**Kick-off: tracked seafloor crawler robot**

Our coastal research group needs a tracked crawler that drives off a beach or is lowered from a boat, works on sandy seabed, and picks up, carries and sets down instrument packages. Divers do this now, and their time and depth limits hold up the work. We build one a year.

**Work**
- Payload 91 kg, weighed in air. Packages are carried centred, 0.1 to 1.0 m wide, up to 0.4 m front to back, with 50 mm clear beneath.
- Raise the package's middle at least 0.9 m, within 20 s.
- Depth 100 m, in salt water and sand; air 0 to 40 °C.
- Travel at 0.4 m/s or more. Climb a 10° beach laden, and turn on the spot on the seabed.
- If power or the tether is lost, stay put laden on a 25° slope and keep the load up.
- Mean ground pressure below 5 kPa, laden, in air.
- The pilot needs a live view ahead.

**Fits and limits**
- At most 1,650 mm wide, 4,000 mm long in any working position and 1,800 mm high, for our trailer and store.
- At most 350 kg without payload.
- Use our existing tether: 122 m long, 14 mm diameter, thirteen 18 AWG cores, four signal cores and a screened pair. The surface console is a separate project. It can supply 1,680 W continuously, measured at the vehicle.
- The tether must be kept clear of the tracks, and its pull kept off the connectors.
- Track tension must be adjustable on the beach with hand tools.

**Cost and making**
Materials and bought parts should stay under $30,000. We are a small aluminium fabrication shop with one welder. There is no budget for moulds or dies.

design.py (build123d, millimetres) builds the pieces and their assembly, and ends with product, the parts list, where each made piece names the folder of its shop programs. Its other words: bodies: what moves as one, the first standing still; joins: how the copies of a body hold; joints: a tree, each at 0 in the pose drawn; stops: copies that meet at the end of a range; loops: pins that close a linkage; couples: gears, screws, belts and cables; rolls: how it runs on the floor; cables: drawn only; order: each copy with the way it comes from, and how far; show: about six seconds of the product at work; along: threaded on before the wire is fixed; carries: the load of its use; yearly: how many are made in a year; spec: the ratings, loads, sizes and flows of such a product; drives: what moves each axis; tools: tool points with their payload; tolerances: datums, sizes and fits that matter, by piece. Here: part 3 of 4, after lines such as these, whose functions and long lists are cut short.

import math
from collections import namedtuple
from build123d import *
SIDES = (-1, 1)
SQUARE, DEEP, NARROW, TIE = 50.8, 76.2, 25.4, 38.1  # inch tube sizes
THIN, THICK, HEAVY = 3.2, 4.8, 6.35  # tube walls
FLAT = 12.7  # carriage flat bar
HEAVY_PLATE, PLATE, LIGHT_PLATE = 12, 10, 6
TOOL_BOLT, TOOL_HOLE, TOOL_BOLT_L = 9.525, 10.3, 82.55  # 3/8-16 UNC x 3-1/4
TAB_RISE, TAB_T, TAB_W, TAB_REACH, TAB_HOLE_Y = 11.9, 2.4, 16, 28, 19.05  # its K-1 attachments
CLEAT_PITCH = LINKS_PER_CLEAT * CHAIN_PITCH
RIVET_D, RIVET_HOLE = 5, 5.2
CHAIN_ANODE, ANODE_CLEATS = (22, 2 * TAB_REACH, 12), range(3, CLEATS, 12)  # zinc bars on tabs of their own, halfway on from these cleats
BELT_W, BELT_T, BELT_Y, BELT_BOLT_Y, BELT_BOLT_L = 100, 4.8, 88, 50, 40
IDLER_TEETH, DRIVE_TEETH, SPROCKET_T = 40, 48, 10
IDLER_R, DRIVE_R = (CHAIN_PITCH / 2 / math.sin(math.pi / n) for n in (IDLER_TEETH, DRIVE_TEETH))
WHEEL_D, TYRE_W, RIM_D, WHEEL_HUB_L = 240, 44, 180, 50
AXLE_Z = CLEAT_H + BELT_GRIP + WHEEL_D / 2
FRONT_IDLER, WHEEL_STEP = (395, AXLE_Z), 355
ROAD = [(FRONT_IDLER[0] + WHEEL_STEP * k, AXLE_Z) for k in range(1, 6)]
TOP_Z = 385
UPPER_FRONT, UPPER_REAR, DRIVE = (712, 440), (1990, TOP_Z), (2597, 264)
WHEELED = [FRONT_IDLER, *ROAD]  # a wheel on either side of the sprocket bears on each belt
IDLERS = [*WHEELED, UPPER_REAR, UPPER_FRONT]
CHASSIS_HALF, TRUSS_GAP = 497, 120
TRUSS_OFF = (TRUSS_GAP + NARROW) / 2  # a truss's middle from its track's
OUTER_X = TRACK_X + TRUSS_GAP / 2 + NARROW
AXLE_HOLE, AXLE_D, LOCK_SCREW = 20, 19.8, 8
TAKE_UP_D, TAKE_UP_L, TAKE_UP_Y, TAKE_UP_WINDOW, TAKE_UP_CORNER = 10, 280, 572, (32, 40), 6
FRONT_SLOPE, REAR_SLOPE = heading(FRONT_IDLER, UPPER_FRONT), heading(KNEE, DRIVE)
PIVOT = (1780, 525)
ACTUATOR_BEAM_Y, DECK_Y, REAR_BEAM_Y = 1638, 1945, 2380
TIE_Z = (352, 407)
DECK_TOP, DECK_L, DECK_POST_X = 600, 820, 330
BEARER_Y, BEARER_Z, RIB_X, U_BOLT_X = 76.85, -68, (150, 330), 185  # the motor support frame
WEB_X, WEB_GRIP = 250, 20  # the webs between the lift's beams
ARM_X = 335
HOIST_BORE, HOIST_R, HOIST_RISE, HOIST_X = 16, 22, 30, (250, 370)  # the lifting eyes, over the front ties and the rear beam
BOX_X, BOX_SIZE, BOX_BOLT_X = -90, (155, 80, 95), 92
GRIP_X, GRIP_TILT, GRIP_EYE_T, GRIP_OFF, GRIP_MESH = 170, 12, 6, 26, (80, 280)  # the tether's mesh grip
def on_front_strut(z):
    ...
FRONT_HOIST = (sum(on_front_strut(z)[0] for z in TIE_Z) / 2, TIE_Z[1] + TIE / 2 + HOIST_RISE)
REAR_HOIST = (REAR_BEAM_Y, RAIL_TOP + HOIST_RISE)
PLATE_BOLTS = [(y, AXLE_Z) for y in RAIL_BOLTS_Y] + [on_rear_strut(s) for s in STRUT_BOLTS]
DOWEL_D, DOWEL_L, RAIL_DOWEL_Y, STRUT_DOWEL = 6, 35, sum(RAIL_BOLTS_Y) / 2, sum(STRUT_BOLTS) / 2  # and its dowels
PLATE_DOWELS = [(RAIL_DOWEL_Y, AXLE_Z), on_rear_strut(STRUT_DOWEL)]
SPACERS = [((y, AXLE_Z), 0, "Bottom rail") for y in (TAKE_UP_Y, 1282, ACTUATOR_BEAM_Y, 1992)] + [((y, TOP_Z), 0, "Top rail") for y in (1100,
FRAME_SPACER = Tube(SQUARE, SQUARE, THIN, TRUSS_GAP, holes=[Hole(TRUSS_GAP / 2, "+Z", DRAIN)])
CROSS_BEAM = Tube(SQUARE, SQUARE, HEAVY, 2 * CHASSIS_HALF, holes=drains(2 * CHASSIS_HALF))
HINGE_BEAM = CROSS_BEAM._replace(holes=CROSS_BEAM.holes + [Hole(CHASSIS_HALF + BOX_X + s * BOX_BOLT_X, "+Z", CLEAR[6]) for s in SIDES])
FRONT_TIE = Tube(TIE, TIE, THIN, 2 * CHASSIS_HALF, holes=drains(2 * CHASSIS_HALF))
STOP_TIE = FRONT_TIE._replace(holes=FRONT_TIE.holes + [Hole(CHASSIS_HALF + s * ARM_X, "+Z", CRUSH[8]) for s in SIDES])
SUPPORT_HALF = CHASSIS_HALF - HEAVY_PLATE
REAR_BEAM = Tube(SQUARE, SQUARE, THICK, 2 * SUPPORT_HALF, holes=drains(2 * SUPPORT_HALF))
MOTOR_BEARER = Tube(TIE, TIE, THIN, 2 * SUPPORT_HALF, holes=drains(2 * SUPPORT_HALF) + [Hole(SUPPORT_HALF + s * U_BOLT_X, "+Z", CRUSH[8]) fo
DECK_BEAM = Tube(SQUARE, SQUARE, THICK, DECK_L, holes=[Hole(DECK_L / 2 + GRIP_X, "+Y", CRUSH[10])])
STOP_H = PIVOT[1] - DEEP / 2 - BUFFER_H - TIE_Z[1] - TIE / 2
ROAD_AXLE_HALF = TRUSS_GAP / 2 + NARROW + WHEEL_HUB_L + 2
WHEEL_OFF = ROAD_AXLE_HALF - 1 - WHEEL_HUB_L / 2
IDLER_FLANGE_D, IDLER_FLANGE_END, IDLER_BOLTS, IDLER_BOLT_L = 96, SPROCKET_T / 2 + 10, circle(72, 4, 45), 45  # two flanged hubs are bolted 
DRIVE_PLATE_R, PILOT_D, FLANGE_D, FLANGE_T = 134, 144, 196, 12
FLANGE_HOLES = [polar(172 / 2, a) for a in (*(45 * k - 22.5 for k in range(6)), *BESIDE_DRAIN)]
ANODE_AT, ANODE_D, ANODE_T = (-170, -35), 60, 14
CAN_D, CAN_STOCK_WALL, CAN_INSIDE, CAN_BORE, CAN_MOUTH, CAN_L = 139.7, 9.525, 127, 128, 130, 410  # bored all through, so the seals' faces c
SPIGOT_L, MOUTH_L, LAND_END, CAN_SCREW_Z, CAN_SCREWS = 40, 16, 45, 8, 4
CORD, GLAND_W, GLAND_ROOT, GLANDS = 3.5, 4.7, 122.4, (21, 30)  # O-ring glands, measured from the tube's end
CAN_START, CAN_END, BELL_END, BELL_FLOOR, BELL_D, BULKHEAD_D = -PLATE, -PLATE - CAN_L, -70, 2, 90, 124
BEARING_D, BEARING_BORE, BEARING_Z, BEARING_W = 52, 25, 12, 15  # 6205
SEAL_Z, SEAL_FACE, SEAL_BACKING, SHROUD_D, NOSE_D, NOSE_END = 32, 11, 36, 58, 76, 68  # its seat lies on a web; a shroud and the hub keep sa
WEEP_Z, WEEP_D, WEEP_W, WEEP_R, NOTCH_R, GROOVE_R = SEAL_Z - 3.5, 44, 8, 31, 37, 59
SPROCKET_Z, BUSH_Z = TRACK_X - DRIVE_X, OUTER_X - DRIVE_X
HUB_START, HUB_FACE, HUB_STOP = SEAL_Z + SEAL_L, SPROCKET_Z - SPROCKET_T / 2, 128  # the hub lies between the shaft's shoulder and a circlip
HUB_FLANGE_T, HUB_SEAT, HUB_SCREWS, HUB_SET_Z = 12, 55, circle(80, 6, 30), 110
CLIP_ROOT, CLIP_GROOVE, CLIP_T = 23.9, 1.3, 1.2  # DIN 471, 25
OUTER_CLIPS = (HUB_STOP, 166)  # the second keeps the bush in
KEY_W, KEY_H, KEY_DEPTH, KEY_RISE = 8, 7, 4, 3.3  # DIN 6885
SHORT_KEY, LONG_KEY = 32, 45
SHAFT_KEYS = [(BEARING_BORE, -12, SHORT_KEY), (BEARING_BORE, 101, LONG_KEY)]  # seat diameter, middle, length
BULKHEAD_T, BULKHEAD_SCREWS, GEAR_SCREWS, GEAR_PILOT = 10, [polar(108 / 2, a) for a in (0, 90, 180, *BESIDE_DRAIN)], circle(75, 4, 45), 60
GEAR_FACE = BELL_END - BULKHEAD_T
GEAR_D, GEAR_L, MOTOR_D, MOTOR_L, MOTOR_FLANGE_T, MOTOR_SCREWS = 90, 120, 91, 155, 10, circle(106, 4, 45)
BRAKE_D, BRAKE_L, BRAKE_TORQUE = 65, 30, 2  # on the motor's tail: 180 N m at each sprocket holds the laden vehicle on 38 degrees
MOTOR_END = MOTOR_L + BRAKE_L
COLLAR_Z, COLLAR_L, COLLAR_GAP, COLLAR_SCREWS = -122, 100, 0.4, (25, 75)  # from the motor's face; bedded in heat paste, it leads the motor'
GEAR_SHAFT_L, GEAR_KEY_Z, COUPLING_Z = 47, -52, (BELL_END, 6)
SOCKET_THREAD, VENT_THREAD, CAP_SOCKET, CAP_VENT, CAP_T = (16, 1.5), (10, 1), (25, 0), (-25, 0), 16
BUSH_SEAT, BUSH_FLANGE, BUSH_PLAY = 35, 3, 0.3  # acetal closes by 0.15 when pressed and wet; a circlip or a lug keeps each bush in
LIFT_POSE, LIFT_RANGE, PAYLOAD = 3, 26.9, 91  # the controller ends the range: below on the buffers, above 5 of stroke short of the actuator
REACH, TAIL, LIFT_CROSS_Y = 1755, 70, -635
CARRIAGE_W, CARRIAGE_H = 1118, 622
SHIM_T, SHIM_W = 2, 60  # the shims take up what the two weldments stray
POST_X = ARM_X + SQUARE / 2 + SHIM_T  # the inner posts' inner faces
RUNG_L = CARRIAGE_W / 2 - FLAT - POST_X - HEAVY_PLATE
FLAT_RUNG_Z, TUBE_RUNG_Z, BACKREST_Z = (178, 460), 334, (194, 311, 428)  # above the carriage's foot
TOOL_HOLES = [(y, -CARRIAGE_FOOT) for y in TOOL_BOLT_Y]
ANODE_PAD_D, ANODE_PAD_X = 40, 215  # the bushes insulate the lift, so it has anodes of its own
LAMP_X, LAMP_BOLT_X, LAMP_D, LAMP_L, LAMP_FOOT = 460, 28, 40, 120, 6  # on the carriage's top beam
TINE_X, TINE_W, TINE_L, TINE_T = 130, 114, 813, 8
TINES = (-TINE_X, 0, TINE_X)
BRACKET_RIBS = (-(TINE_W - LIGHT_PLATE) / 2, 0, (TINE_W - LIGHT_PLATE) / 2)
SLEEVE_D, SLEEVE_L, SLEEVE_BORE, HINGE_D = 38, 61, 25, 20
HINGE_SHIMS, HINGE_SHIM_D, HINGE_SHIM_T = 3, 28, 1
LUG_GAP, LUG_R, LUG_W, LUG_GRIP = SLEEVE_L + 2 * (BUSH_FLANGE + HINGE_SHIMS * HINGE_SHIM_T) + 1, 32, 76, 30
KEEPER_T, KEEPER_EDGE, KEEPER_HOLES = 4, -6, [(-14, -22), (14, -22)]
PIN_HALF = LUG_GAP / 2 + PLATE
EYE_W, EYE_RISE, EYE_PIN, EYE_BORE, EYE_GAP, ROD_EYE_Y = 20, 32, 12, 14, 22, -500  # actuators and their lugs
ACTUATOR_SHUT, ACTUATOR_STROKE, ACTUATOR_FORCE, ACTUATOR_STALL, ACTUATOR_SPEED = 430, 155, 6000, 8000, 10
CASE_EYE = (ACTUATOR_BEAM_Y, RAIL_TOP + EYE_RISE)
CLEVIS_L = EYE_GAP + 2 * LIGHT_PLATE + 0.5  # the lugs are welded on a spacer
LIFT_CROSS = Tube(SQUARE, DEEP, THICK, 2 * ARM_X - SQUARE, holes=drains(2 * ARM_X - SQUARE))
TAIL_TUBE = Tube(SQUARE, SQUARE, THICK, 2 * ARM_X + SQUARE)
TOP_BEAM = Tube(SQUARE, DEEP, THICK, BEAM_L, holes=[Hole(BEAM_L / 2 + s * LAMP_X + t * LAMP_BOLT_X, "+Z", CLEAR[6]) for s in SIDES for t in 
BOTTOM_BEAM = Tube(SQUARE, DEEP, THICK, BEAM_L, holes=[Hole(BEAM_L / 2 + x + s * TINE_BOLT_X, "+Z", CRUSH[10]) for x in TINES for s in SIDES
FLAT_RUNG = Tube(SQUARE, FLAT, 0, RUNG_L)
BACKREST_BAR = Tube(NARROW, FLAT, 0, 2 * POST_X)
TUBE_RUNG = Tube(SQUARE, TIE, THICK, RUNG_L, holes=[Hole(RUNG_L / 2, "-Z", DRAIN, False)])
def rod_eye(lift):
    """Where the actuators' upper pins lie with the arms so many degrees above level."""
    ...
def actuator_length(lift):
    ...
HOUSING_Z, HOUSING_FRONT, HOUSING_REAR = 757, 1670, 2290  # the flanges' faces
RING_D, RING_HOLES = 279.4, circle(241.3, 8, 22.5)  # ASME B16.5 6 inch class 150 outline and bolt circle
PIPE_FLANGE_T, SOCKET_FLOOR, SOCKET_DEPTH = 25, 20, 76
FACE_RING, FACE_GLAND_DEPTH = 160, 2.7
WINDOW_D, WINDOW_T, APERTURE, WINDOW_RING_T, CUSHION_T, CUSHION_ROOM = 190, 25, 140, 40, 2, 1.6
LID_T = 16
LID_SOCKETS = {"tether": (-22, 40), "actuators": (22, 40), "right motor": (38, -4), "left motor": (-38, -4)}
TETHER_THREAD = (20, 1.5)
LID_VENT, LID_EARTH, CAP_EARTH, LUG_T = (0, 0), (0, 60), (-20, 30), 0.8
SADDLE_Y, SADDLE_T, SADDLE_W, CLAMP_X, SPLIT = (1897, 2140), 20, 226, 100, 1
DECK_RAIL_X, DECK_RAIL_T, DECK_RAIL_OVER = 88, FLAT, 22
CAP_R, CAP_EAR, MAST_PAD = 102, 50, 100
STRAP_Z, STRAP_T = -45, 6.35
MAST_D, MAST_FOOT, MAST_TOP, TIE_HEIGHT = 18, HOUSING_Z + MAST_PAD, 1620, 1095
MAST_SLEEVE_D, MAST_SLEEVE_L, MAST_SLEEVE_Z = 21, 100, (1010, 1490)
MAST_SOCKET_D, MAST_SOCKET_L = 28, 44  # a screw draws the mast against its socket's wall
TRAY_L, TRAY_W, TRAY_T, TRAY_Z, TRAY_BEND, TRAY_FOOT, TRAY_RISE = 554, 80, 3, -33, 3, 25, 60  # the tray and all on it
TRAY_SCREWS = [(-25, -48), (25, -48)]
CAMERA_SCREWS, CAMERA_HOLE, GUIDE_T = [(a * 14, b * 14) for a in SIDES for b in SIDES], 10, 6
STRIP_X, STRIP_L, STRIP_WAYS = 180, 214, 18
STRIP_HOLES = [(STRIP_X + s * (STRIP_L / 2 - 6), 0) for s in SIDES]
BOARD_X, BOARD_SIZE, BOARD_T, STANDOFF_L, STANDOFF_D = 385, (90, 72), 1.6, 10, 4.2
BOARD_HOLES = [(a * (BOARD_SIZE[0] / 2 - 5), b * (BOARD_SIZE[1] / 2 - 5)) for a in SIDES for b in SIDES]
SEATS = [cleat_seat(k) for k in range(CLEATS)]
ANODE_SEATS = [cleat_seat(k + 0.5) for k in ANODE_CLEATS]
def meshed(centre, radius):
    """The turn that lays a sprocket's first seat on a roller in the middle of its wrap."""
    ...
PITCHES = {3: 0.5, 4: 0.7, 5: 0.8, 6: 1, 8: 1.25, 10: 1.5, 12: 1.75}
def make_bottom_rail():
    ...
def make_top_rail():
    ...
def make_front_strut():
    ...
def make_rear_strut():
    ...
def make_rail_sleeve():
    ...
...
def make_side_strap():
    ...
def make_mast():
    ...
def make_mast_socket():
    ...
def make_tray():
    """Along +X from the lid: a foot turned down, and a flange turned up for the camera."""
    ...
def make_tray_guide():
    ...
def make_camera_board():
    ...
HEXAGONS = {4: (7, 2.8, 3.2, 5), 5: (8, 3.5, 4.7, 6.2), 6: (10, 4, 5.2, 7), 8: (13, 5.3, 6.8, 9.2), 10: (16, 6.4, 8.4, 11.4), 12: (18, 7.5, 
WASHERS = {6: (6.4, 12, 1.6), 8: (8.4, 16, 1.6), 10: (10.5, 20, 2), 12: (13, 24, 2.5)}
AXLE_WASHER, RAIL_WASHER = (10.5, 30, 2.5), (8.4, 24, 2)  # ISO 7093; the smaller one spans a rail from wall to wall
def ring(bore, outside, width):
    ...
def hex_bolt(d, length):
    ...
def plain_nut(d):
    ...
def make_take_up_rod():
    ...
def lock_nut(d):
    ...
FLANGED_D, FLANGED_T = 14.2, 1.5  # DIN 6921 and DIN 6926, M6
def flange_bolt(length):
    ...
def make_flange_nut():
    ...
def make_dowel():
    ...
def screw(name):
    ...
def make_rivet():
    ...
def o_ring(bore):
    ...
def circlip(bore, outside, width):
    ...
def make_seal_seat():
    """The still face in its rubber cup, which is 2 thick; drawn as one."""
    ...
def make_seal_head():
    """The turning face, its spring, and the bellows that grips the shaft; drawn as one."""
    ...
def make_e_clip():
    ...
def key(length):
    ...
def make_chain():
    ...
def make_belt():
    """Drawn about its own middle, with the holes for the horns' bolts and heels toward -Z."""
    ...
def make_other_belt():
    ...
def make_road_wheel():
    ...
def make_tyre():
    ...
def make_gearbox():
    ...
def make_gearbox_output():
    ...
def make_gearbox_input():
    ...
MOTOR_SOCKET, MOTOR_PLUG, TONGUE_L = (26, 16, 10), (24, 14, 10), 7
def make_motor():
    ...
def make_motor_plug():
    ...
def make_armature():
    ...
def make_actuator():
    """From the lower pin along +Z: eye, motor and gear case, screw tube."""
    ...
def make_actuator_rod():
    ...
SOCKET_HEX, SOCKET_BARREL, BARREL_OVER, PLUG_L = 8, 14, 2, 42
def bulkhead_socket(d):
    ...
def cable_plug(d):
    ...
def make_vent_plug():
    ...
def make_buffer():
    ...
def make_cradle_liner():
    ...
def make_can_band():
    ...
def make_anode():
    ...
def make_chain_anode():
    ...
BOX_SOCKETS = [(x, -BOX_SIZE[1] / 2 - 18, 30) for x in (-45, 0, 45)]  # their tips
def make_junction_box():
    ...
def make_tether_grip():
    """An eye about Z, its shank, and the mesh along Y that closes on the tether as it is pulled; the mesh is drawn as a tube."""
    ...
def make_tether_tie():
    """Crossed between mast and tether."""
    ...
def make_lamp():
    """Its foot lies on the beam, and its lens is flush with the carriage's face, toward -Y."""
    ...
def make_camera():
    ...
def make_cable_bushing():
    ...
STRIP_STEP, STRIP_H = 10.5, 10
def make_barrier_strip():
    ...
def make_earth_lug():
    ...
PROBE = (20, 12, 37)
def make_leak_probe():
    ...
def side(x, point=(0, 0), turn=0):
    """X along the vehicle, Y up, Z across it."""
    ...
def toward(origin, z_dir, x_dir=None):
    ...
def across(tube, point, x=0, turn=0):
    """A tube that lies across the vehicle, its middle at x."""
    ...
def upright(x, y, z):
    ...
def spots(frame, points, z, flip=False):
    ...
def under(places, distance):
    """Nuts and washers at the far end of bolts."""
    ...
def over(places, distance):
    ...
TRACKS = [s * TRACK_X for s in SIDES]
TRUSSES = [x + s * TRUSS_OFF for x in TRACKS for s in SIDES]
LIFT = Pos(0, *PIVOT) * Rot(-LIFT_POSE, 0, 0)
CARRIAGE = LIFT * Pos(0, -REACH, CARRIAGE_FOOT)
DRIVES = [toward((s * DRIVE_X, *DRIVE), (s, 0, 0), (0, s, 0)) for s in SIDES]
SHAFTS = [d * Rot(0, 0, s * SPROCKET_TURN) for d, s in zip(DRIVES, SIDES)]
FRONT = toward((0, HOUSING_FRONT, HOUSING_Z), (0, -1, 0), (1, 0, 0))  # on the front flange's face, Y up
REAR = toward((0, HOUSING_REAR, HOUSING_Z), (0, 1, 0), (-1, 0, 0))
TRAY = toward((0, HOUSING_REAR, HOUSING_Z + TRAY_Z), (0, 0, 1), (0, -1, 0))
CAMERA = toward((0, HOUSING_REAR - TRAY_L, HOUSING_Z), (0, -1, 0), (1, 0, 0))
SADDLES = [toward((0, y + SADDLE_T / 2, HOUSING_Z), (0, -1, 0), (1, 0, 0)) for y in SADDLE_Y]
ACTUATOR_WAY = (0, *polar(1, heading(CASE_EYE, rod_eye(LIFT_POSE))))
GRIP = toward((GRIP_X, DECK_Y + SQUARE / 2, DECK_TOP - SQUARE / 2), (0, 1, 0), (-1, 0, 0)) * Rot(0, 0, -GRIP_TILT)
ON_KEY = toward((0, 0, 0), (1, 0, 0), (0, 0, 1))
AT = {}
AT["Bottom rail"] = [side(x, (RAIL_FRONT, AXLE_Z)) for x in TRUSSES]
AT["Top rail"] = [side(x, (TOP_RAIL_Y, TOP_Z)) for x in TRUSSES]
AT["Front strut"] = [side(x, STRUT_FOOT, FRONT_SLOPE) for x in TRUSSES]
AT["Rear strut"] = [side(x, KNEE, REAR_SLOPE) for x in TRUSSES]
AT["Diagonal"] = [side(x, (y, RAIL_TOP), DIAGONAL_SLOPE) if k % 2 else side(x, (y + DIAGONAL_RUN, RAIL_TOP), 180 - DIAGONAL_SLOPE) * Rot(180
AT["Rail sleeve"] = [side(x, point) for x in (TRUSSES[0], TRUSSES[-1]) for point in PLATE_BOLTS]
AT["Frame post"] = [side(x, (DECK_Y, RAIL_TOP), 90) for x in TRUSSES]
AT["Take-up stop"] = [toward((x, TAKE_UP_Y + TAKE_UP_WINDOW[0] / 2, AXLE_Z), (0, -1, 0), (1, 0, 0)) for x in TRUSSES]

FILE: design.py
AT["Frame spacer"] = [across(FRAME_SPACER, point, x, turn) for x in TRACKS for point, turn, _ in SPACERS]
AT["Cross beam"] = [across(CROSS_BEAM, (ACTUATOR_BEAM_Y, AXLE_Z)), across(CROSS_BEAM, (DECK_Y, TOP_Z))]
AT["Hinge beam"] = [across(HINGE_BEAM, (PIVOT[0], TOP_Z))]
AT["Lift web"] = [side(s * WEB_X - PLATE / 2) for s in SIDES]
AT["Front tie"] = [across(FRONT_TIE, on_front_strut(TIE_Z[0]))]
AT["Stop tie"] = [across(STOP_TIE, on_front_strut(TIE_Z[1]))]
AT["Other drive plate"], AT["Drive plate"] = [side(-CHASSIS_HALF, DRIVE)], [side(SUPPORT_HALF, DRIVE)]
AT["Rear beam"] = [across(REAR_BEAM, (REAR_BEAM_Y, AXLE_Z))]
AT["Motor bearer"] = [across(MOTOR_BEARER, (DRIVE[0] + s * BEARER_Y, DRIVE[1] + BEARER_Z)) for s in SIDES]
AT["Support rib"] = AT["Cradle liner"] = [side(s * x - LIGHT_PLATE / 2, DRIVE) for s in SIDES for x in RIB_X]
BEARER_SLEEVES = [Pos(s * U_BOLT_X, DRIVE[0] + t * BEARER_Y, DRIVE[1] + BEARER_Z) for t in SIDES for s in SIDES]
AT["Tie sleeve"] = BEARER_SLEEVES + [Pos(s * ARM_X, *on_front_strut(TIE_Z[1])) for s in SIDES]
AT["Deck post"] = [upright(s * DECK_POST_X, DECK_Y, TOP_Z + SQUARE / 2) * Rot(180, 0, 0) for s in SIDES]
AT["Deck beam"] = [across(DECK_BEAM, (DECK_Y, DECK_TOP - SQUARE / 2))]
AT["Deck rail"] = [Pos(s * DECK_RAIL_X, SADDLE_Y[0] - DECK_RAIL_OVER, DECK_TOP + DECK_RAIL_T / 2) * Rot(0, 0, 90) for s in SIDES]
AT["Hinge lug"] = [side(s * ARM_X + t * (LUG_GAP + PLATE) / 2 - PLATE / 2, PIVOT) for s in SIDES for t in SIDES]
EYE_LUG_X = [s * ARM_X + t * (EYE_GAP + LIGHT_PLATE) / 2 - LIGHT_PLATE / 2 for s in SIDES for t in SIDES]
AT["Actuator lug"] = [side(x, CASE_EYE) for x in EYE_LUG_X] + [side(x, rod_eye(LIFT_POSE), 180 - LIFT_POSE) for x in EYE_LUG_X]
AT["Stop post"] = [Pos(s * ARM_X, on_front_strut(TIE_Z[1])[0], TIE_Z[1] + TIE / 2) for s in SIDES]
AT["Buffer"] = over(AT["Stop post"], STOP_H)
AT["Front lifting eye"] = [side(s * HOIST_X[0] - HEAVY_PLATE / 2, FRONT_HOIST) for s in SIDES]
AT["Rear lifting eye"] = [side(s * HOIST_X[1] - HEAVY_PLATE / 2, REAR_HOIST) for s in SIDES]
AT["Stop bolt, thread lock"] = under(AT["Stop post"], TIE)

# running gear
AT["Idler sprocket"] = [side(x, point, meshed(point, IDLER_R)) for x in TRACKS for point in IDLERS]
AT["Idler hub"] = [p * Rot(turn, 0, 0) for p in AT["Idler sprocket"] for turn in (180, 0)]
AT["Idler bolt"] = [bolt for p in AT["Idler sprocket"] for bolt in spots(p, IDLER_BOLTS, IDLER_FLANGE_END)]
AT["Idler nut"] = under(AT["Idler bolt"], 2 * IDLER_FLANGE_END)
AT["Front axle"] = [side(x, FRONT_IDLER, 90) for x in TRACKS]
AT["Road axle"] = [side(x, point, 180) for x in TRACKS for point in ROAD]
AT["Idler axle"] = [side(x, point, turn) for x in TRACKS for point, turn in ((UPPER_REAR, 0), (UPPER_FRONT, FRONT_SLOPE))]
LOCKED = AT["Road axle"] + AT["Idler axle"]  # the take-up rods hold the front axles
AT["Rail washer"] = [p * toward((0, SQUARE / 2, s * TRUSS_OFF), (0, 1, 0), (1, 0, 0)) for p in LOCKED for s in SIDES]
AT["Axle lock screw, thread lock"] = over(AT["Rail washer"], RAIL_WASHER[2])
AT["Take-up rod, thread lock"] = [toward((x, FRONT_IDLER[0] - AXLE_HOLE / 2 - 2, AXLE_Z), (0, -1, 0), (1, 0, 0)) for x in TRUSSES]
AT["Take-up washer"] = over(AT["Take-up stop"], LIGHT_PLATE)
AT["Take-up nut"] = over(AT["Take-up washer"], WASHERS[TAKE_UP_D][2])
AT["Take-up jam nut"] = over(AT["Take-up nut"], HEXAGONS[TAKE_UP_D][2])
AT["Road wheel"] = AT["Tyre"] = [side(x + s * WHEEL_OFF, point) for x in TRACKS for point in WHEELED for s in SIDES]
AT["Axle washer"] = [toward((x + s * ROAD_AXLE_HALF, *point), (s, 0, 0)) for x in TRACKS for point in WHEELED for s in SIDES]
AT["Axle bolt, thread lock"] = over(AT["Axle washer"], AXLE_WASHER[2])

# tracks
AT["Chain"] = [side(x) for x in TRACKS]
AT["Belt"] = [side(x + BELT_Y) for x in TRACKS]
AT["Other belt"] = [side(x - BELT_Y) for x in TRACKS]
AT["Cleat"] = [side(x) * seat * Rot(0, 0, 90) for x in TRACKS for seat in SEATS]
AT["Rivet"] = [p * Pos(s * TAB_HOLE_Y, 0, THIN) for p in AT["Cleat"] for s in SIDES]
AT["Belt nut"] = [p * Pos(s * BELT_BOLT_Y, 0, THIN) for p in AT["Cleat"] for s in SIDES]
AT["Belt bolt"] = under(AT["Belt nut"], THIN + HORN_SEAT)
AT["Guide horn"] = [p * toward((0, 0, 0), (0, s, 0), (s, 0, 0)) for p in AT["Cleat"] for s in SIDES]
AT["Chain anode"] = [side(x) * seat for x in TRACKS for seat in ANODE_SEATS]
AT["Chain anode screw"] = [p * Pos(0, s * TAB_HOLE_Y, CHAIN_ANODE[2]) for p in AT["Chain anode"] for s in SIDES]
AT["Chain anode nut"] = under(AT["Chain anode screw"], CHAIN_ANODE[2] + TAB_T)

# drives
AT["Nose cap"] = DRIVES
AT["Motor can"] = AT["End cap"] = over(DRIVES, CAN_END)
AT["Can O-ring"] = [d * Pos(0, 0, z) for d in DRIVES for z in [CAN_START - g - GLAND_W / 2 for g in GLANDS] + [CAN_END + g + GLAND_W / 2 for g in GLANDS]]
AT["Can screw, thread lock"] = [d * toward((u * (CAN_D / 2 - CAN_SINK), v * (CAN_D / 2 - CAN_SINK), z), (u, v, 0)) for d in DRIVES for z in (CAN_START - CAN_SCREW_Z, CAN_END + CAN_SCREW_Z) for u, v in CAN_WAYS]
AT["Bearing outer ring"] = AT["Bearing inner ring"] = over(DRIVES, BEARING_Z)
AT["Bore circlip"] = over(DRIVES, BEARING_Z - 2)
AT["Shaft circlip"] = over(SHAFTS, BEARING_Z - CLIP_T)
AT["Outer circlip"] = [d * Pos(0, 0, z) for d in SHAFTS for z in OUTER_CLIPS]
AT["Seal seat"] = AT["Seal head"] = over(DRIVES, SEAL_Z)
AT["Drive shaft"] = AT["Coupling"] = AT["Sprocket hub"] = SHAFTS
AT["Coupling key"] = [d * Pos(BEARING_BORE / 2 - KEY_DEPTH, 0, z) * ON_KEY for d in SHAFTS for z in (SHAFT_KEYS[0][1], GEAR_KEY_Z)]
AT["Sprocket key"] = [d * Pos(BEARING_BORE / 2 - KEY_DEPTH, 0, SHAFT_KEYS[1][1]) * ON_KEY for d in SHAFTS]
AT["Set screw, thread lock"] = [d * Pos(BEARING_BORE / 2 + KEY_H - KEY_DEPTH + 8, 0, z) * ON_KEY for d in SHAFTS for z in (GEAR_KEY_Z, HUB_SET_Z)]
AT["Bulkhead"] = AT["Gearbox"] = AT["Gearbox input"] = over(DRIVES, GEAR_FACE)
AT["Gearbox output"] = over(SHAFTS, GEAR_FACE)
AT["Motor"] = AT["Armature"] = over(DRIVES, GEAR_FACE - GEAR_L)
AT["Motor plug"] = over(AT["Motor"], -MOTOR_END - MOTOR_SOCKET[2])
AT["Heat collar"] = over(AT["Motor"], COLLAR_Z)
AT["Collar screw, thread lock"] = [d * toward((0, MOTOR_D / 2 + 16, z), (0, 1, 0)) for d in AT["Heat collar"] for z in COLLAR_SCREWS]
AT["Can probe"] = [d * toward((-PROBE[2] / 2, -53, -PROBE[0] / 2), (-1, 0, 0), (0, 0, 1)) for d in AT["Heat collar"]]  # at the bottom of the can
AT["Seal probe"] = [d * Pos(0, -WEEP_R - 0.5 - PROBE[1] / 2, BELL_FLOOR) for d in DRIVES]  # under the drain's mouth
AT["Gearbox screw, thread lock"] = [p for d in DRIVES for p in spots(d, GEAR_SCREWS, BELL_END + 3)]
AT["Bulkhead screw, thread lock"] = [p for d in DRIVES for p in spots(d, BULKHEAD_SCREWS, GEAR_FACE, flip=True)]
AT["Motor screw, thread lock"] = [p for d in AT["Motor"] for p in spots(d, MOTOR_SCREWS, -MOTOR_FLANGE_T, flip=True)]
AT["Flange screw, thread lock"] = [p for d in DRIVES for p in spots(d, FLANGE_HOLES, FLANGE_T)]
AT["Drive sprocket"] = over(SHAFTS, SPROCKET_Z)
AT["Sprocket washer"] = [p for d in SHAFTS for p in spots(d, HUB_SCREWS, HUB_FACE + SPROCKET_T)]
AT["Sprocket screw, thread lock"] = over(AT["Sprocket washer"], WASHERS[6][2])
AT["Bearing plate"] = [side(-OUTER_X - PLATE, DRIVE), side(OUTER_X, DRIVE)]
AT["Shaft bush"] = over(DRIVES, BUSH_Z)
AT["Plate bolt"] = [toward((s * (OUTER_X + PLATE), *point), (s, 0, 0)) for s in SIDES for point in PLATE_BOLTS]
AT["Dowel"] = [toward((s * (OUTER_X + PLATE - DOWEL_L), *point), (s, 0, 0)) for s in SIDES for point in PLATE_DOWELS]
AT["U-bolt"] = AT["Can band"] = [side(s * U_BOLT_X, DRIVE) for s in SIDES]
AT["M8 lock nut"] = under(AT["Plate bolt"], PLATE + NARROW) + under(BEARER_SLEEVES, TIE / 2)
AT["Anode"] = [toward((s * x, DRIVE[0] + ANODE_AT[0], DRIVE[1] + ANODE_AT[1]), (s * way, 0, 0)) for s in SIDES for x, way in ((SUPPORT_HALF, -1), (OUTER_X + PLATE, 1))]

# lift and fork
AT["Lift arm"] = [LIFT * Pos(s * ARM_X, -REACH, 0) * Rot(0, 0, 90) for s in SIDES]
AT["Lift cross tube"] = [LIFT * across(LIFT_CROSS, (LIFT_CROSS_Y, 0))]
AT["Tail tube"] = [LIFT * across(TAIL_TUBE, (TAIL - SQUARE / 2, (DEEP + SQUARE) / 2))]
AT["Hinge sleeve"] = [side(s * ARM_X, PIVOT) for s in SIDES]
AT["Hinge bush"] = [toward((s * ARM_X + t * SLEEVE_L / 2, *PIVOT), (-t, 0, 0)) for s in SIDES for t in SIDES]
AT["Hinge shim"] = [p for k in range(HINGE_SHIMS) for p in under(AT["Hinge bush"], BUSH_FLANGE + k * HINGE_SHIM_T + 0.5)]
AT["Hinge pin"] = [toward((s * ARM_X, *PIVOT), (-s, 0, 0), (0, -s, 0)) for s in SIDES]
AT["Keeper"] = over(AT["Hinge pin"], PIN_HALF)
AT["Keeper screw, thread lock"] = [p for k in AT["Keeper"] for p in spots(k, KEEPER_HOLES, KEEPER_T)]
AT["Actuator"] = [toward((s * ARM_X, *CASE_EYE), ACTUATOR_WAY, (1, 0, 0)) for s in SIDES]
AT["Actuator rod"] = over(AT["Actuator"], actuator_length(LIFT_POSE))
AT["Eye bush"] = [eye * Pos(-EYE_W / 2, 0, 0) * Rot(0, 90, 0) for eyes in zip(AT["Actuator"], AT["Actuator rod"]) for eye in eyes]
AT["Clevis pin"] = [toward((s * (ARM_X + EYE_GAP / 2 + LIGHT_PLATE), *point), (s, 0, 0), (0, 0, -way)) for point, way in ((CASE_EYE, 1), (rod_eye(LIFT_POSE), -1)) for s in SIDES]
AT["E-clip"] = over(AT["Clevis pin"], -CLEVIS_L - 1.12)
AT["Top beam"] = [CARRIAGE * across(TOP_BEAM, (SQUARE / 2, CARRIAGE_H - DEEP / 2))]
AT["Bottom beam"] = [CARRIAGE * across(BOTTOM_BEAM, (SQUARE / 2, DEEP / 2))]
AT["Outer post"] = [CARRIAGE * upright(s * (CARRIAGE_W - FLAT) / 2, SQUARE / 2, 0) for s in SIDES]
AT["Inner post"] = [CARRIAGE * side(s * (POST_X + HEAVY_PLATE / 2) - HEAVY_PLATE / 2) for s in SIDES]
AT["Carriage shim"] = [CARRIAGE * side(s * (POST_X - SHIM_T / 2) - SHIM_T / 2) for s in SIDES]
RUNG_X = POST_X + HEAVY_PLATE + RUNG_L / 2
AT["Flat rung"] = [CARRIAGE * across(FLAT_RUNG, (SQUARE / 2, z), s * RUNG_X) for s in SIDES for z in FLAT_RUNG_Z]
AT["Tube rung"] = [CARRIAGE * across(TUBE_RUNG, (SQUARE / 2, TUBE_RUNG_Z), s * RUNG_X) for s in SIDES]
AT["Backrest bar"] = [CARRIAGE * across(BACKREST_BAR, (NARROW / 2, z)) for z in BACKREST_Z]
AT["Bracket base"] = [CARRIAGE * Pos(x, 0, 0) for x in TINES]
AT["Bracket rib"] = [CARRIAGE * side(x + off - LIGHT_PLATE / 2, (0, LIGHT_PLATE)) for x in TINES for off in BRACKET_RIBS]
AT["Tine"] = over(AT["Bracket base"], -TINE_T)
AT["Bracket bolt"] = [p for t in AT["Tine"] for p in spots(t, TINE_HOLES[:2], 0, flip=True)]
AT["Tine bolt"] = [p for t in AT["Tine"] for p in spots(t, TINE_HOLES[2:], 0, flip=True)]
AT["Beam sleeve"] = under(AT["Tine bolt"], TINE_T + DEEP / 2)
AT["M10 washer"] = under(AT["Tine bolt"], TINE_T + DEEP)
AT["M10 lock nut"] = under(AT["Bracket bolt"], TINE_T + LIGHT_PLATE) + over(AT["M10 washer"], WASHERS[10][2])

TOOL_SEATS = [CARRIAGE * toward((s * (ARM_X - SQUARE / 2), *point), (-s, 0, 0), (0, 1, 0)) for s in SIDES for point in TOOL_HOLES]
AT["Arm sleeve"] = over(TOOL_SEATS + [GRIP], -SQUARE / 2)
AT["Tool washer"] = TOOL_SEATS + under(TOOL_SEATS, SQUARE + SHIM_T + HEAVY_PLATE)
AT["Tool bolt"], AT["Tool nut"] = over(TOOL_SEATS, WASHERS[10][2]), over(AT["Tool washer"][len(TOOL_SEATS):], WASHERS[10][2])
AT["Anode pad"] = [CARRIAGE * toward((s * ANODE_PAD_X, SQUARE, DEEP / 2), (0, 1, 0)) for s in SIDES] + [LIFT * toward((0, LIFT_CROSS_Y + SQUARE / 2, 0), (0, 1, 0))]
CHASSIS_ANODES = len(AT["Anode"])
AT["Anode"] += over(AT["Anode pad"], HEAVY_PLATE)
AT["Anode screw"] = over(AT["Anode"], ANODE_T)
AT["Lamp"] = [CARRIAGE * Pos(s * LAMP_X, SQUARE / 2, CARRIAGE_H) for s in SIDES]
AT["Lamp screw"] = [p * Pos(s * LAMP_BOLT_X, 0, LAMP_FOOT) for p in AT["Lamp"] for s in SIDES]
AT["Lamp nut"] = under(AT["Lamp screw"], LAMP_FOOT + DEEP)

# camera housing
AT["Saddle"] = SADDLES
AT["Saddle cap"], AT["Mast cap"] = SADDLES[:1], SADDLES[1:]
AT["Saddle bolt, thread lock"] = [toward((s * DECK_RAIL_X, y, DECK_TOP), (0, 0, -1)) for y in SADDLE_Y for s in SIDES]
AT["Clamp screw, thread lock"] = [Pos(s * CLAMP_X, y, HOUSING_Z + CAP_EAR) for y in SADDLE_Y for s in SIDES]
AT["Side strap"] = [side(s * (SADDLE_W + STRAP_T) / 2, (SADDLE_Y[0] - SADDLE_T / 2, HOUSING_Z + STRAP_Z)) for s in SIDES]
AT["Strap screw, thread lock"] = [toward((s * (SADDLE_W / 2 + STRAP_T), y, HOUSING_Z + STRAP_Z), (s, 0, 0)) for s in SIDES for y in SADDLE_Y]
AT["Housing pipe"] = under([FRONT], SOCKET_FLOOR)
AT["Pipe flange"] = under([FRONT, REAR], 0)
AT["Face O-ring"] = over([FRONT, REAR], -FACE_GLAND_DEPTH / 2)
AT["Window"] = AT["Window ring"] = [FRONT]
AT["Window cushion"] = over([FRONT], WINDOW_T - (CUSHION_T - CUSHION_ROOM) / 2)
AT["Rear lid"] = [REAR]
HEAD_WASHERS = spots(FRONT, RING_HOLES, WINDOW_RING_T) + spots(REAR, RING_HOLES, LID_T)
NUT_WASHERS = [p for end in (FRONT, REAR) for p in spots(end, RING_HOLES, -PIPE_FLANGE_T, flip=True)]
AT["M12 washer"] = HEAD_WASHERS + NUT_WASHERS
AT["Window bolt"], AT["Lid bolt"] = over(HEAD_WASHERS[:8], WASHERS[12][2]), over(HEAD_WASHERS[8:], WASHERS[12][2])
AT["M12 lock nut"] = over(NUT_WASHERS, WASHERS[12][2])
LID_PORTS = dict(zip(LID_SOCKETS, spots(REAR, LID_SOCKETS.values(), LID_T)))
AT["Tether socket"] = [LID_PORTS["tether"]]
AT["Power socket"] = [LID_PORTS[k] for k in ("right motor", "left motor", "actuators")] + [p for cap in AT["End cap"] for p in spots(cap, [CAP_SOCKET], -PLATE, flip=True)]
AT["Tether plug"], AT["Power plug"] = over(AT["Tether socket"], SOCKET_HEX), over(AT["Power socket"], SOCKET_HEX)
AT["Vent plug"] = [p for cap in AT["End cap"] for p in spots(cap, [CAP_VENT], -PLATE, flip=True)] + spots(REAR, [LID_VENT], LID_T)
AT["Earth lug"] = [p for cap in AT["End cap"] for p in spots(cap, [CAP_EARTH], CAP_T - PLATE)] + spots(REAR, [LID_EARTH], 0, flip=True)
AT["Earth screw"] = over(AT["Earth lug"], LUG_T)
AT["Tray"] = [TRAY]
AT["Tray screw, thread lock"] = spots(REAR, TRAY_SCREWS, -TRAY_T, flip=True)
AT["Tray guide"] = [CAMERA]
AT["Camera"] = over([CAMERA], GUIDE_T)
AT["Cable bushing"] = over([CAMERA], -TRAY_T)
AT["Camera screw, thread lock"] = spots(CAMERA, CAMERA_SCREWS, -TRAY_T, flip=True)
AT["Barrier strip"] = [TRAY * Pos(STRIP_X, 0, TRAY_T)]
AT["Strip screw"] = spots(TRAY, STRIP_HOLES, TRAY_T + STRIP_H)
AT["M4 lock nut"] = under(AT["Strip screw"], STRIP_H + TRAY_T)
AT["Camera board"] = [TRAY * Pos(BOARD_X, 0, STANDOFF_L)]
AT["Standoff"] = spots(AT["Camera board"][0], BOARD_HOLES, -STANDOFF_L)
AT["Board screw, thread lock"] = spots(AT["Camera board"][0], BOARD_HOLES, BOARD_T)
AT["Leak probe"] = [TRAY * Pos(BOARD_X + 90, 0, 0)]
AT["Mast"] = AT["Mast socket"] = [Pos(0, SADDLE_Y[1], MAST_FOOT)]
AT["Mast screw, thread lock"] = [AT["Mast"][0] * toward((0, MAST_SOCKET_D / 2, MAST_SOCKET_L / 2), (0, 1, 0))]
AT["Mast sleeve"] = [Pos(0, SADDLE_Y[1], z) for z in MAST_SLEEVE_Z]
AT["Tether tie"] = [Pos(0, SADDLE_Y[1], TIE_HEIGHT)]
AT["Tether grip"] = [GRIP]
AT["Grip washer"] = over([GRIP], GRIP_EYE_T) + under([GRIP], SQUARE)
AT["Grip bolt"], AT["Grip nut"] = ([place] for place in over(AT["Grip washer"], WASHERS[10][2]))
AT["Junction box"] = [Pos(BOX_X, PIVOT[0], TOP_Z + SQUARE / 2)]
BOX_PLUGS = [AT["Junction box"][0] * toward((x, y + SOCKET_BARREL, z), (0, -1, 0)) for x, y, z in BOX_SOCKETS]
AT["Power plug"] += BOX_PLUGS
AT["Box screw"] = [Pos(BOX_X + s * BOX_BOLT_X, PIVOT[0], TOP_Z + SQUARE / 2 + 6) for s in SIDES]
AT["M6 lock nut"] = under(AT["Box screw"], 6 + SQUARE)


def placed(name, shape):
    return [place * shape for place in AT[name]]


if __name__ == "__main__":
    assembly = Compound(children=[
        *placed("Bottom rail", make_bottom_rail()),  # Bottom rail
        *placed("Top rail", make_top_rail()),  # Top rail
        *placed("Front strut", make_front_strut()),  # Front strut
        *placed("Rear strut", make_rear_strut()),  # Rear strut
        *placed("Diagonal", make_diagonal()),  # Diagonal
        *placed("Rail sleeve", make_rail_sleeve()),  # Rail sleeve
        *placed("Tie sleeve", make_tie_sleeve()),  # Tie sleeve
        *placed("Beam sleeve", make_beam_sleeve()),  # Beam sleeve
        *placed("Arm sleeve", make_arm_sleeve()),  # Arm sleeve
        *placed("Frame post", make_frame_post()),  # Frame post
        *placed("Take-up stop", make_take_up_stop()),  # Take-up stop
        *placed("Frame spacer", make_frame_spacer()),  # Frame spacer
        *placed("Cross beam", make_cross_beam()),  # Cross beam
        *placed("Hinge beam", make_hinge_beam()),  # Hinge beam
        *placed("Lift web", make_lift_web()),  # Lift web
        *placed("Front tie", make_front_tie()),  # Front tie
        *placed("Stop tie", make_stop_tie()),  # Stop tie
        *placed("Drive plate", make_drive_plate()),  # Drive plate
        *placed("Other drive plate", make_other_drive_plate()),  # Other drive plate
        *placed("Rear beam", make_rear_beam()),  # Rear beam
        *placed("Motor bearer", make_motor_bearer()),  # Motor bearer
        *placed("Support rib", make_support_rib()),  # Support rib
        *placed("Cradle liner", make_cradle_liner()),  # Cradle liner
        *placed("Deck post", make_deck_post()),  # Deck post
        *placed("Deck beam", make_deck_beam()),  # Deck beam
        *placed("Deck rail", make_deck_rail()),  # Deck rail
        *placed("Hinge lug", make_hinge_lug()),  # Hinge lug
        *placed("Actuator lug", make_actuator_lug()),  # Actuator lug
        *placed("Front lifting eye", make_front_lifting_eye()),  # Front lifting eye
        *placed("Rear lifting eye", make_rear_lifting_eye()),  # Rear lifting eye
        *placed("Stop post", make_stop_post()),  # Stop post
        *placed("Buffer", make_buffer()),  # Buffer
        *placed("Stop bolt, thread lock", screw("Stop bolt, thread lock")),  # Stop bolt, thread lock
        *placed("Idler sprocket", make_idler_sprocket()),  # Idler sprocket
        *placed("Idler hub", make_idler_hub()),  # Idler hub
        *placed("Idler bolt", flange_bolt(IDLER_BOLT_L)),  # Idler bolt
        *placed("Idler nut", make_flange_nut()),  # Idler nut
        *placed("Front axle", make_front_axle()),  # Front axle
        *placed("Road axle", make_road_axle()),  # Road axle
        *placed("Idler axle", make_idler_axle()),  # Idler axle
        *placed("Rail washer", ring(*RAIL_WASHER)),  # Rail washer
        *placed("Axle lock screw, thread lock", screw("Axle lock screw, thread lock")),  # Axle lock screw, thread lock
        *placed("Take-up rod, thread lock", make_take_up_rod()),  # Take-up rod, thread lock
        *placed("Take-up washer", ring(*WASHERS[TAKE_UP_D])),  # Take-up washer
        *placed("Take-up nut", plain_nut(TAKE_UP_D)),  # Take-up nut
        *placed("Take-up jam nut", plain_nut(TAKE_UP_D)),  # Take-up jam nut
        *placed("Road wheel", make_road_wheel()),  # Road wheel
        *placed("Tyre", make_tyre()),  # Tyre
        *placed("Axle washer", ring(*AXLE_WASHER)),  # Axle washer
        *placed("Axle bolt, thread lock", screw("Axle bolt, thread lock")),  # Axle bolt, thread lock
        *placed("Chain", make_chain()),  # Chain
        *placed("Belt", make_belt()),  # Belt
        *placed("Other belt", make_other_belt()),  # Other belt
        *placed("Cleat", make_cleat()),  # Cleat
        *placed("Rivet", make_rivet()),  # Rivet
        *placed("Belt nut", lock_nut(6)),  # Belt nut
        *placed("Belt bolt", flange_bolt(BELT_BOLT_L)),  # Belt bolt
        *placed("Guide horn", make_guide_horn()),  # Guide horn
        *placed("Chain anode", make_chain_anode()),  # Chain anode
        *placed("Chain anode screw", screw("Chain anode screw")),  # Chain anode screw
        *placed("Chain anode nut", lock_nut(5)),  # Chain anode nut
        *placed("Nose cap", make_nose_cap()),  # Nose cap
        *placed("Motor can", make_motor_can()),  # Motor can
        *placed("End cap", make_end_cap()),  # End cap
        *placed("Can O-ring", o_ring(122)),  # Can O-ring
        *placed("Can screw, thread lock", screw("Can screw, thread lock")),  # Can screw, thread lock
        *placed("Bearing outer ring", ring(33.8, BEARING_D, BEARING_W)),  # Bearing outer ring
        *placed("Bearing inner ring", ring(BEARING_BORE, 33.6, BEARING_W)),  # Bearing inner ring
        *placed("Bore circlip", circlip(46, 55, 2)),  # Bore circlip
        *placed("Shaft circlip", circlip(CLIP_ROOT, 30, CLIP_T)),  # Shaft circlip
        *placed("Outer circlip", circlip(CLIP_ROOT, 30, CLIP_T)),  # Outer circlip
        *placed("Seal seat", make_seal_seat()),  # Seal seat
        *placed("Seal head", make_seal_head()),  # Seal head
        *placed("Drive shaft", make_drive_shaft()),  # Drive shaft
        *placed("Coupling", make_coupling()),  # Coupling
        *placed("Sprocket hub", make_sprocket_hub()),  # Sprocket hub
        *placed("Coupling key", key(SHORT_KEY)),  # Coupling key
        *placed("Sprocket key", key(LONG_KEY)),  # Sprocket key
        *placed("Set screw, thread lock", screw("Set screw, thread lock")),  # Set screw, thread lock
        *placed("Bulkhead", make_bulkhead()),  # Bulkhead
        *placed("Gearbox", make_gearbox()),  # Gearbox
        *placed("Gearbox input", make_gearbox_input()),  # Gearbox input
        *placed("Gearbox output", make_gearbox_output()),  # Gearbox output
        *placed("Motor", make_motor()),  # Motor
        *placed("Armature", make_armature()),  # Armature
        *placed("Motor plug", make_motor_plug()),  # Motor plug
        *placed("Heat collar", make_heat_collar()),  # Heat collar
        *placed("Collar screw, thread lock", screw("Collar screw, thread lock")),  # Collar screw, thread lock
        *placed("Can probe", make_leak_probe()),  # Can probe
        *placed("Seal probe", make_leak_probe()),  # Seal probe
        *placed("Gearbox screw, thread lock", screw("Gearbox screw, thread lock")),  # Gearbox screw, thread lock
        *placed("Bulkhead screw, thread lock", screw("Bulkhead screw, thread lock")),  # Bulkhead screw, thread lock
        *placed("Motor screw, thread lock", screw("Motor screw, thread lock")),  # Motor screw, thread lock
        *placed("Flange screw, thread lock", screw("Flange screw, thread lock")),  # Flange screw, thread lock
        *placed("Drive sprocket", make_drive_sprocket()),  # Drive sprocket
        *placed("Sprocket washer", ring(*WASHERS[6])),  # Sprocket washer
        *placed("Sprocket screw, thread lock", screw("Sprocket screw, thread lock")),  # Sprocket screw, thread lock
        *placed("Bearing plate", make_bearing_plate()),  # Bearing plate
        *placed("Shaft bush", make_shaft_bush()),  # Shaft bush
        *placed("Plate bolt", screw("Plate bolt")),  # Plate bolt
        *placed("Dowel", make_dowel()),  # Dowel
        *placed("Can band", make_can_band()),  # Can band
        *placed("U-bolt", make_u_bolt()),  # U-bolt
        *placed("M8 lock nut", lock_nut(8)),  # M8 lock nut
        *placed("Anode", make_anode()),  # Anode
        *placed("Anode screw", screw("Anode screw")),  # Anode screw
        *placed("Lift arm", make_lift_arm()),  # Lift arm
        *placed("Lift cross tube", make_lift_cross_tube()),  # Lift cross tube
        *placed("Tail tube", make_tail_tube()),  # Tail tube
        *placed("Hinge sleeve", make_hinge_sleeve()),  # Hinge sleeve
        *placed("Hinge bush", make_hinge_bush()),  # Hinge bush
        *placed("Hinge shim", ring(HINGE_D, HINGE_SHIM_D, HINGE_SHIM_T)),  # Hinge shim
        *placed("Hinge pin", make_hinge_pin()),  # Hinge pin
        *placed("Keeper", make_keeper()),  # Keeper
        *placed("Keeper screw, thread lock", screw("Keeper screw, thread lock")),  # Keeper screw, thread lock
        *placed("Actuator", make_actuator()),  # Actuator
        *placed("Actuator rod", make_actuator_rod()),  # Actuator rod
        *placed("Eye bush", ring(EYE_PIN, EYE_BORE, EYE_W)),  # Eye bush
        *placed("Clevis pin", make_clevis_pin()),  # Clevis pin
        *placed("E-clip", make_e_clip()),  # E-clip
        *placed("Top beam", make_top_beam()),  # Top beam
        *placed("Bottom beam", make_bottom_beam()),  # Bottom beam
        *placed("Outer post", make_outer_post()),  # Outer post
        *placed("Inner post", make_inner_post()),  # Inner post
        *placed("Carriage shim", make_carriage_shim()),  # Carriage shim
        *placed("Anode pad", make_anode_pad()),  # Anode pad
        *placed("Flat rung", make_flat_rung()),  # Flat rung
        *placed("Tube rung", make_tube_rung()),  # Tube rung
        *placed("Backrest bar", make_backrest_bar()),  # Backrest bar
        *placed("Bracket base", make_bracket_base()),  # Bracket base
        *placed("Bracket rib", make_bracket_rib()),  # Bracket rib
        *placed("Tine", make_tine()),  # Tine
        *placed("Bracket bolt", screw("Bracket bolt")),  # Bracket bolt
        *placed("Tine bolt", screw("Tine bolt")),  # Tine bolt
        *placed("M10 washer", ring(*WASHERS[10])),  # M10 washer
        *placed("M10 lock nut", lock_nut(10)),  # M10 lock nut
        *placed("Tool washer", ring(*WASHERS[10])),  # Tool washer
        *placed("Tool bolt", hex_bolt(TOOL_BOLT, TOOL_BOLT_L)),  # Tool bolt
        *placed("Tool nut", lock_nut(TOOL_BOLT)),  # Tool nut
        *placed("Saddle", make_saddle()),  # Saddle
        *placed("Saddle cap", make_saddle_cap()),  # Saddle cap
        *placed("Mast cap", make_mast_cap()),  # Mast cap
        *placed("Saddle bolt, thread lock", screw("Saddle bolt, thread lock")),  # Saddle bolt, thread lock
        *placed("Clamp screw, thread lock", screw("Clamp screw, thread lock")),  # Clamp screw, thread lock
        *placed("Side strap", make_side_strap()),  # Side strap
        *placed("Strap screw, thread lock", screw("Strap screw, thread lock")),  # Strap screw, thread lock
        *placed("Housing pipe", make_housing_pipe()),  # Housing pipe
        *placed("Pipe flange", make_pipe_flange()),  # Pipe flange
        *placed("Face O-ring", o_ring(FACE_RING)),  # Face O-ring
        *placed("Window", make_window()),  # Window
        *placed("Window ring", make_window_ring()),  # Window ring
        *placed("Window cushion", make_window_cushion()),  # Window cushion
        *placed("Rear lid", make_rear_lid()),  # Rear lid
        *placed("M12 washer", ring(*WASHERS[12])),  # M12 washer
        *placed("Window bolt", screw("Window bolt")),  # Window bolt
        *placed("Lid bolt", screw("Lid bolt")),  # Lid bolt
        *placed("M12 lock nut", lock_nut(12)),  # M12 lock nut
        *placed("Tether socket", bulkhead_socket(TETHER_THREAD[0])),  # Tether socket
        *placed("Power socket", bulkhead_socket(SOCKET_THREAD[0])),  # Power socket
        *placed("Tether plug", cable_plug(TETHER_THREAD[0])),  # Tether plug
        *placed("Power plug", cable_plug(SOCKET_THREAD[0])),  # Power plug
        *placed("Vent plug", make_vent_plug()),  # Vent plug
        *placed("Earth lug", make_earth_lug()),  # Earth lug
        *placed("Earth screw", screw("Earth screw")),  # Earth screw
        *placed("Tray", make_tray()),  # Tray
        *placed("Tray screw, thread lock", screw("Tray screw, thread lock")),  # Tray screw, thread lock
        *placed("Tray guide", make_tray_guide()),  # Tray guide
        *placed("Camera", make_camera()),  # Camera
        *placed("Cable bushing", make_cable_bushing()),  # Cable bushing
        *placed("Camera screw, thread lock", screw("Camera screw, thread lock")),  # Camera screw, thread lock
        *placed("Barrier strip", make_barrier_strip()),  # Barrier strip
        *placed("Strip screw", screw("Strip screw")),  # Strip screw
        *placed("M4 lock nut", lock_nut(4)),  # M4 lock nut
        *placed("Camera board", make_camera_board()),  # Camera board
        *placed("Standoff", ring(3, STANDOFF_D, STANDOFF_L)),  # Standoff
        *placed("Board screw, thread lock", screw("Board screw, thread lock")),  # Board screw, thread lock
        *placed("Leak probe", make_leak_probe()),  # Leak probe
        *placed("Mast", make_mast()),  # Mast
        *placed("Mast socket", make_mast_socket()),  # Mast socket
        *placed("Mast screw, thread lock", screw("Mast screw, thread lock")),  # Mast screw, thread lock
        *placed("Mast sleeve", ring(MAST_D - 0.6, MAST_SLEEVE_D, MAST_SLEEVE_L)),  # Mast sleeve
        *placed("Tether tie", make_tether_tie()),  # Tether tie
        *placed("Tether grip", make_tether_grip()),  # Tether grip
        *placed("Grip washer", ring(*WASHERS[10])),  # Grip washer
        *placed("Grip bolt", screw("Grip bolt")),  # Grip bolt
        *placed("Grip nut", lock_nut(10)),  # Grip nut
        *placed("Junction box", make_junction_box()),  # Junction box
        *placed("Box screw", screw("Box screw")),  # Box screw
        *placed("M6 lock nut", lock_nut(6)),  # M6 lock nut
        *placed("Lamp", make_lamp()),  # Lamp
        *placed("Lamp screw", screw("Lamp screw")),  # Lamp screw
        *placed("Lamp nut", lock_nut(6)),  # Lamp nut
    ])


# ================================================================ the product
ALUMINIUM, STAINLESS, ACETAL = "aluminium 6061-T6", "stainless steel 316", "acetal (POM)"


def copies(*names):
    return [f"{name}-{k + 1}" for name in names for k in range(len(AT[name]))]


def share(name, k, parts=2):
    """The k-th of so many equal runs of a piece's copies: one side, one truss, one wheel."""
    count = len(AT[name]) // parts
    return copies(name)[k * count:(k + 1) * count]


def one(name, k=0):
    return f"{name}-{k + 1}"


def place_of(copy):
    name, _, number = copy.rpartition("-")
    return AT[name][int(number) - 1]


def point(frame, *local):
    return [round(v, 2) for v in (frame * Pos(*local)).position]


def way_of(frame, *local):
    return [round(v, 5) for v in (frame * Pos(*local)).position - frame.position]


def made(name, material, finish, **more):
    return {name: {"folder": name.lower().replace(" ", "_").replace("-", "_"), "material": material, "finish": finish, **more}}


def a4(size, **more):
    return {"bought": size, "material": STAINLESS, "finish": "stainless steel", **more}


def thread(male, d, pitch, start, end):
    return {"male": male, "d": d, "pitch": pitch, "from": list(start), "to": list(end)}


def tapped(d, points, start, end):
    return [thread(False, d, PITCHES[d], (*p, start), (*p, end)) for p in points]


def socket(name, d, pitch, grams):
    return {"bought": name, "material": STAINLESS, "finish": "stainless steel", "grams": grams,
            "threads": [thread(True, d, pitch, (0, 0, 0), (0, 0, -CAP_T)), thread(True, d + BARREL_OVER, pitch, (0, 0, SOCKET_HEX), (0, 0, SOCKET_HEX + SOCKET_BARREL))]}


def plug(name, d, pitch, grams):
    return {"bought": name, "material": "rubber CR", "finish": "black rubber", "grams": grams, "threads": [thread(False, d + BARREL_OVER, pitch, (0, 0, 0), (0, 0, SOCKET_BARREL))]}


BARE = ["Bottom rail", "Top rail", "Front strut", "Rear strut", "Diagonal", "Rail sleeve", "Tie sleeve", "Beam sleeve", "Arm sleeve", "Frame post", "Take-up stop", "Frame spacer", "Cross beam", "Hinge beam", "Lift web",
        "Front tie", "Stop tie", "Drive plate", "Other drive plate", "Rear beam", "Motor bearer", "Support rib", "Deck post", "Deck beam", "Deck rail", "Hinge lug", "Actuator lug", "Front lifting eye", "Rear lifting eye", "Stop post", "Bearing plate",
        "Lift arm", "Lift cross tube", "Tail tube", "Hinge sleeve", "Top beam", "Bottom beam", "Outer post", "Inner post", "Carriage shim", "Anode pad", "Flat rung", "Tube rung", "Backrest bar", "Bracket base", "Bracket rib",
        "Saddle", "Saddle cap", "Mast cap", "Mast socket", "Side strap", "Bulkhead", "Heat collar"]
MADE = [made(name, ALUMINIUM, "aluminium") for name in BARE]
MADE += [made("Cleat", ALUMINIUM, "#c9ccd0 anodised aluminium")]  # its rivets bond it to the chain, and so to the chain's anodes
MADE += [made("Guide horn", "HDPE", "black plastic")]
MADE += [made(name, ALUMINIUM, "#3a3d40 anodised aluminium") for name in ("Nose cap", "End cap", "Motor can", "Sprocket hub", "Rear lid", "Mast")]
MADE += [made(name, STAINLESS, "stainless steel") for name in ("Front axle", "Road axle", "Idler axle", "Drive shaft", "Coupling", "U-bolt", "Hinge pin", "Keeper", "Clevis pin")]
MADE += [made(name, ACETAL, "black plastic") for name in ("Idler sprocket", "Idler hub", "Drive sprocket", "Shaft bush", "Hinge bush", "Tray guide")]
MADE += [made(name, "PVC", "#2f3236 plastic") for name in ("Pipe flange", "Window ring")]
MADE += [made("Housing pipe", "PVC", "#8d9296 plastic"), made("Window", "acrylic", "clear"), made("Window cushion", "rubber EPDM", "black rubber"),
         made("Tine", "wear steel 450 HB", "#34383a paint"), made("Tray", "aluminium 5052-H32", "aluminium"), made("Camera board", "FR4", "green")]

MOTOR = (f"brushed DC motor 90 V 500 W 3000 rpm 1.6 N m, with spring-applied brake {BRAKE_TORQUE} N m (coil 24 V 0.5 A, with varistor), "
         "suppression capacitors, normally closed thermal switch and keyed socket with earth pin")
GEARBOX = "planetary gearbox 90 mm, three stages, 90:1, 150 N m, 200 N m in an emergency stop"

ACTUATOR = (f"subsea linear actuator 48 V 240 W, 6 kN at 10 mm/s, {ACTUATOR_STROKE} mm stroke, self-locking, "
            "with 4-20 mA position potentiometer, limit switches, end stops and normally closed thermal switch")
ROAD_WHEEL = f"wheel {WHEEL_D} x {TYRE_W} with solid rubber tyre, plain bore {AXLE_HOLE}"
SEAL = "mechanical face seal EN 12756 KU030, silicon carbide faces, rubber bellows, 316 spring, 16 bar"
LEAK_PROBE = {"bought": "sponge-tipped leak sensor probe", "material": "ABS", "finish": "white plastic", "grams": 5}
END_PROBE = {**LEAK_PROBE, "bought": "sponge-tipped leak sensor probe with 100k 1% end-of-line resistor"}
# A belt is a length that is closed by its lacing; drawn endless
BELT = {"bought": f"elastic belt of solid rubber {BELT_W} x {BELT_T}, 70 Shore A, no plies, with vulcanised pads at {CLEAT_PITCH:.1f}, punched, with a stainless hinged lacing", "material": "rubber EPDM", "finish": "black rubber"}
BOUGHT = {
    "Chain": {"bought": "stainless roller chain ANSI 60, 282 links with a connecting link, K-1 attachments at every sixth and four more between", "material": STAINLESS, "finish": "stainless steel",
              "grams": 8850},
    "Belt": BELT, "Other belt": BELT,
    "Rivet": a4(f"RIVET {RIVET_D}x{THIN + TAB_T:g}"),
    "Belt bolt": a4(f"hexagon flange bolt DIN 6921 M6x{BELT_BOLT_L}", threads=[thread(True, 6, 1, (0, 0, 0), (0, 0, -BELT_BOLT_L))]),
    "Belt nut": a4("ISO7040 M6"),
    "Chain anode": {"bought": "zinc bar anode {1} x {0} x {2}, with two holes".format(*CHAIN_ANODE), "material": "zinc", "finish": "zinc"},
    "Chain anode nut": a4("ISO7040 M5"),
    "Take-up rod, thread lock": a4(f"ROD M{TAKE_UP_D}x{TAKE_UP_L}"), "Take-up washer": a4(f"ISO7089 M{TAKE_UP_D}"),
    "Take-up nut": a4(f"ISO4032 M{TAKE_UP_D}"), "Take-up jam nut": a4(f"ISO4032 M{TAKE_UP_D}"),
    "Hinge shim": a4(f"shim washer DIN 988 {HINGE_D}x{HINGE_SHIM_D}x{HINGE_SHIM_T}"),
    "Idler bolt": a4(f"hexagon flange bolt DIN 6921 M6x{IDLER_BOLT_L}", threads=[thread(True, 6, 1, (0, 0, 0), (0, 0, -IDLER_BOLT_L))]),
    "Idler nut": a4("nylon-insert flange nut DIN 6926 M6", threads=[thread(False, 6, 1, (0, 0, 0), (0, 0, FLANGED_T + HEXAGONS[6][2]))]),
    "Dowel": a4(f"ISO2338 {DOWEL_D}x{DOWEL_L}"),
    "Road wheel": {"bought": ROAD_WHEEL, "material": "PP", "finish": "#9aa0a3 plastic", "grams": 270},
    "Tyre": {"bought": ROAD_WHEEL, "material": "rubber EPDM", "finish": "black rubber", "grams": 940},
    "Axle washer": a4("large washer ISO 7093 M10"), "Rail washer": a4("large washer ISO 7093 M8"),
    "Buffer": {"bought": "rubber buffer 38 x 20 with M8 stud", "material": "rubber CR", "finish": "black rubber", "grams": 45, "threads": [thread(True, 8, 1.25, (0, 0, 0), (0, 0, -16))]},
    "Motor": {"bought": MOTOR, "material": "mild steel S235", "finish": "black paint", "grams": 3150},
    "Armature": {"bought": MOTOR, "material": "steel C45", "finish": "steel", "grams": 1600},
    "Motor plug": {"bought": "keyed latching crimp plug, 10 pins, 300 V 13 A", "material": "PA6 V0", "finish": "white plastic", "grams": 6},
    "Gearbox": {"bought": GEARBOX, "material": "steel C45", "finish": "blackened steel", "grams": 2900, "threads": tapped(6, GEAR_SCREWS, 0, -14) + tapped(5, MOTOR_SCREWS, -GEAR_L, 12 - GEAR_L)},
    "Gearbox output": {"bought": GEARBOX, "material": "alloy steel 42CrMo4", "finish": "steel", "grams": 1200},
    "Gearbox input": {"bought": GEARBOX, "material": "alloy steel 42CrMo4", "finish": "steel", "grams": 150},
    "Bearing outer ring": {"bought": "BEARING 6205"}, "Bearing inner ring": {"bought": "BEARING 6205"},
    "Bore circlip": {"bought": "circlip DIN 472 52x2", "material": "spring steel", "finish": "blackened steel", "flexible": True},
    "Shaft circlip": {"bought": "circlip DIN 471 25x1.2", "material": "spring steel", "finish": "blackened steel", "flexible": True},
    "Outer circlip": {"bought": "circlip DIN 471 25x1.2, stainless", "material": "stainless spring steel 301", "finish": "stainless steel", "flexible": True},
    "Seal seat": {"bought": SEAL, "material": "rubber NBR", "finish": "black rubber", "grams": 25},
    "Seal head": {"bought": SEAL, "material": "rubber NBR", "finish": "black rubber", "grams": 85},
    "Can O-ring": {"bought": "ORING 122x3.5", "material": "rubber NBR"}, "Face O-ring": {"bought": f"ORING {FACE_RING}x3.5", "material": "rubber EPDM"},
    "Coupling key": a4(f"parallel key DIN 6885 A 8x7x{SHORT_KEY}"), "Sprocket key": a4(f"parallel key DIN 6885 A 8x7x{LONG_KEY}"),
    "Anode": {"bought": "zinc disc anode 60 x 14", "material": "zinc", "finish": "zinc"},
    "Actuator": {"bought": ACTUATOR, "material": ALUMINIUM, "finish": "black paint", "grams": 3600},
    "Actuator rod": {"bought": ACTUATOR, "material": STAINLESS, "finish": "stainless steel", "grams": 900},
    "Eye bush": {"bought": "polymer plain bearing 12 x 14 x 20, for sea water", "material": ACETAL, "finish": "black plastic"},
    "Cable bushing": {"bought": "snap bushing for a 10 mm hole", "material": "PA6", "finish": "black plastic"},
    "E-clip": a4("DIN6799 9"),
    "Tool bolt": a4("hexagon tap bolt 3/8-16 UNC x 3-1/4", threads=[thread(True, TOOL_BOLT, 1.588, (0, 0, 0), (0, 0, -TOOL_BOLT_L))]),
    "Tool nut": a4("nylon-insert lock nut 3/8-16 UNC", threads=[thread(False, TOOL_BOLT, 1.588, (0, 0, 0), (0, 0, 8.3))]),
    "Tether socket": socket("subsea bulkhead socket M20, 21 pins, keyed, with face seal, 300 V 10 A", *TETHER_THREAD, 110),
    "Tether plug": plug("subsea cable plug, 21 pins, keyed, with locking sleeve", *TETHER_THREAD, 55),
    "Power socket": socket("subsea bulkhead socket M16, 12 pins, keyed, with face seal, 300 V 10 A", *SOCKET_THREAD, 70),
    "Power plug": plug("subsea cable plug, 12 pins, keyed, with locking sleeve", *SOCKET_THREAD, 40),
    "Vent plug": a4("vacuum test vent plug M10x1 with face seal", threads=[thread(True, *VENT_THREAD, (0, 0, 0), (0, 0, -12))]),
    "Junction box": {"bought": "resin-filled junction box 155 x 80 x 95, IP68, three keyed 12-pin sockets", "material": "PC", "finish": "white plastic", "grams": 1300,
                     "threads": [thread(True, 18, 1.5, (x, y, z), (x, y + SOCKET_BARREL, z)) for x, y, z in BOX_SOCKETS]},
    "Tether grip": a4("single-eye wire mesh cable grip for 13 to 15 mm cable, breaking load 9 kN", grams=90),
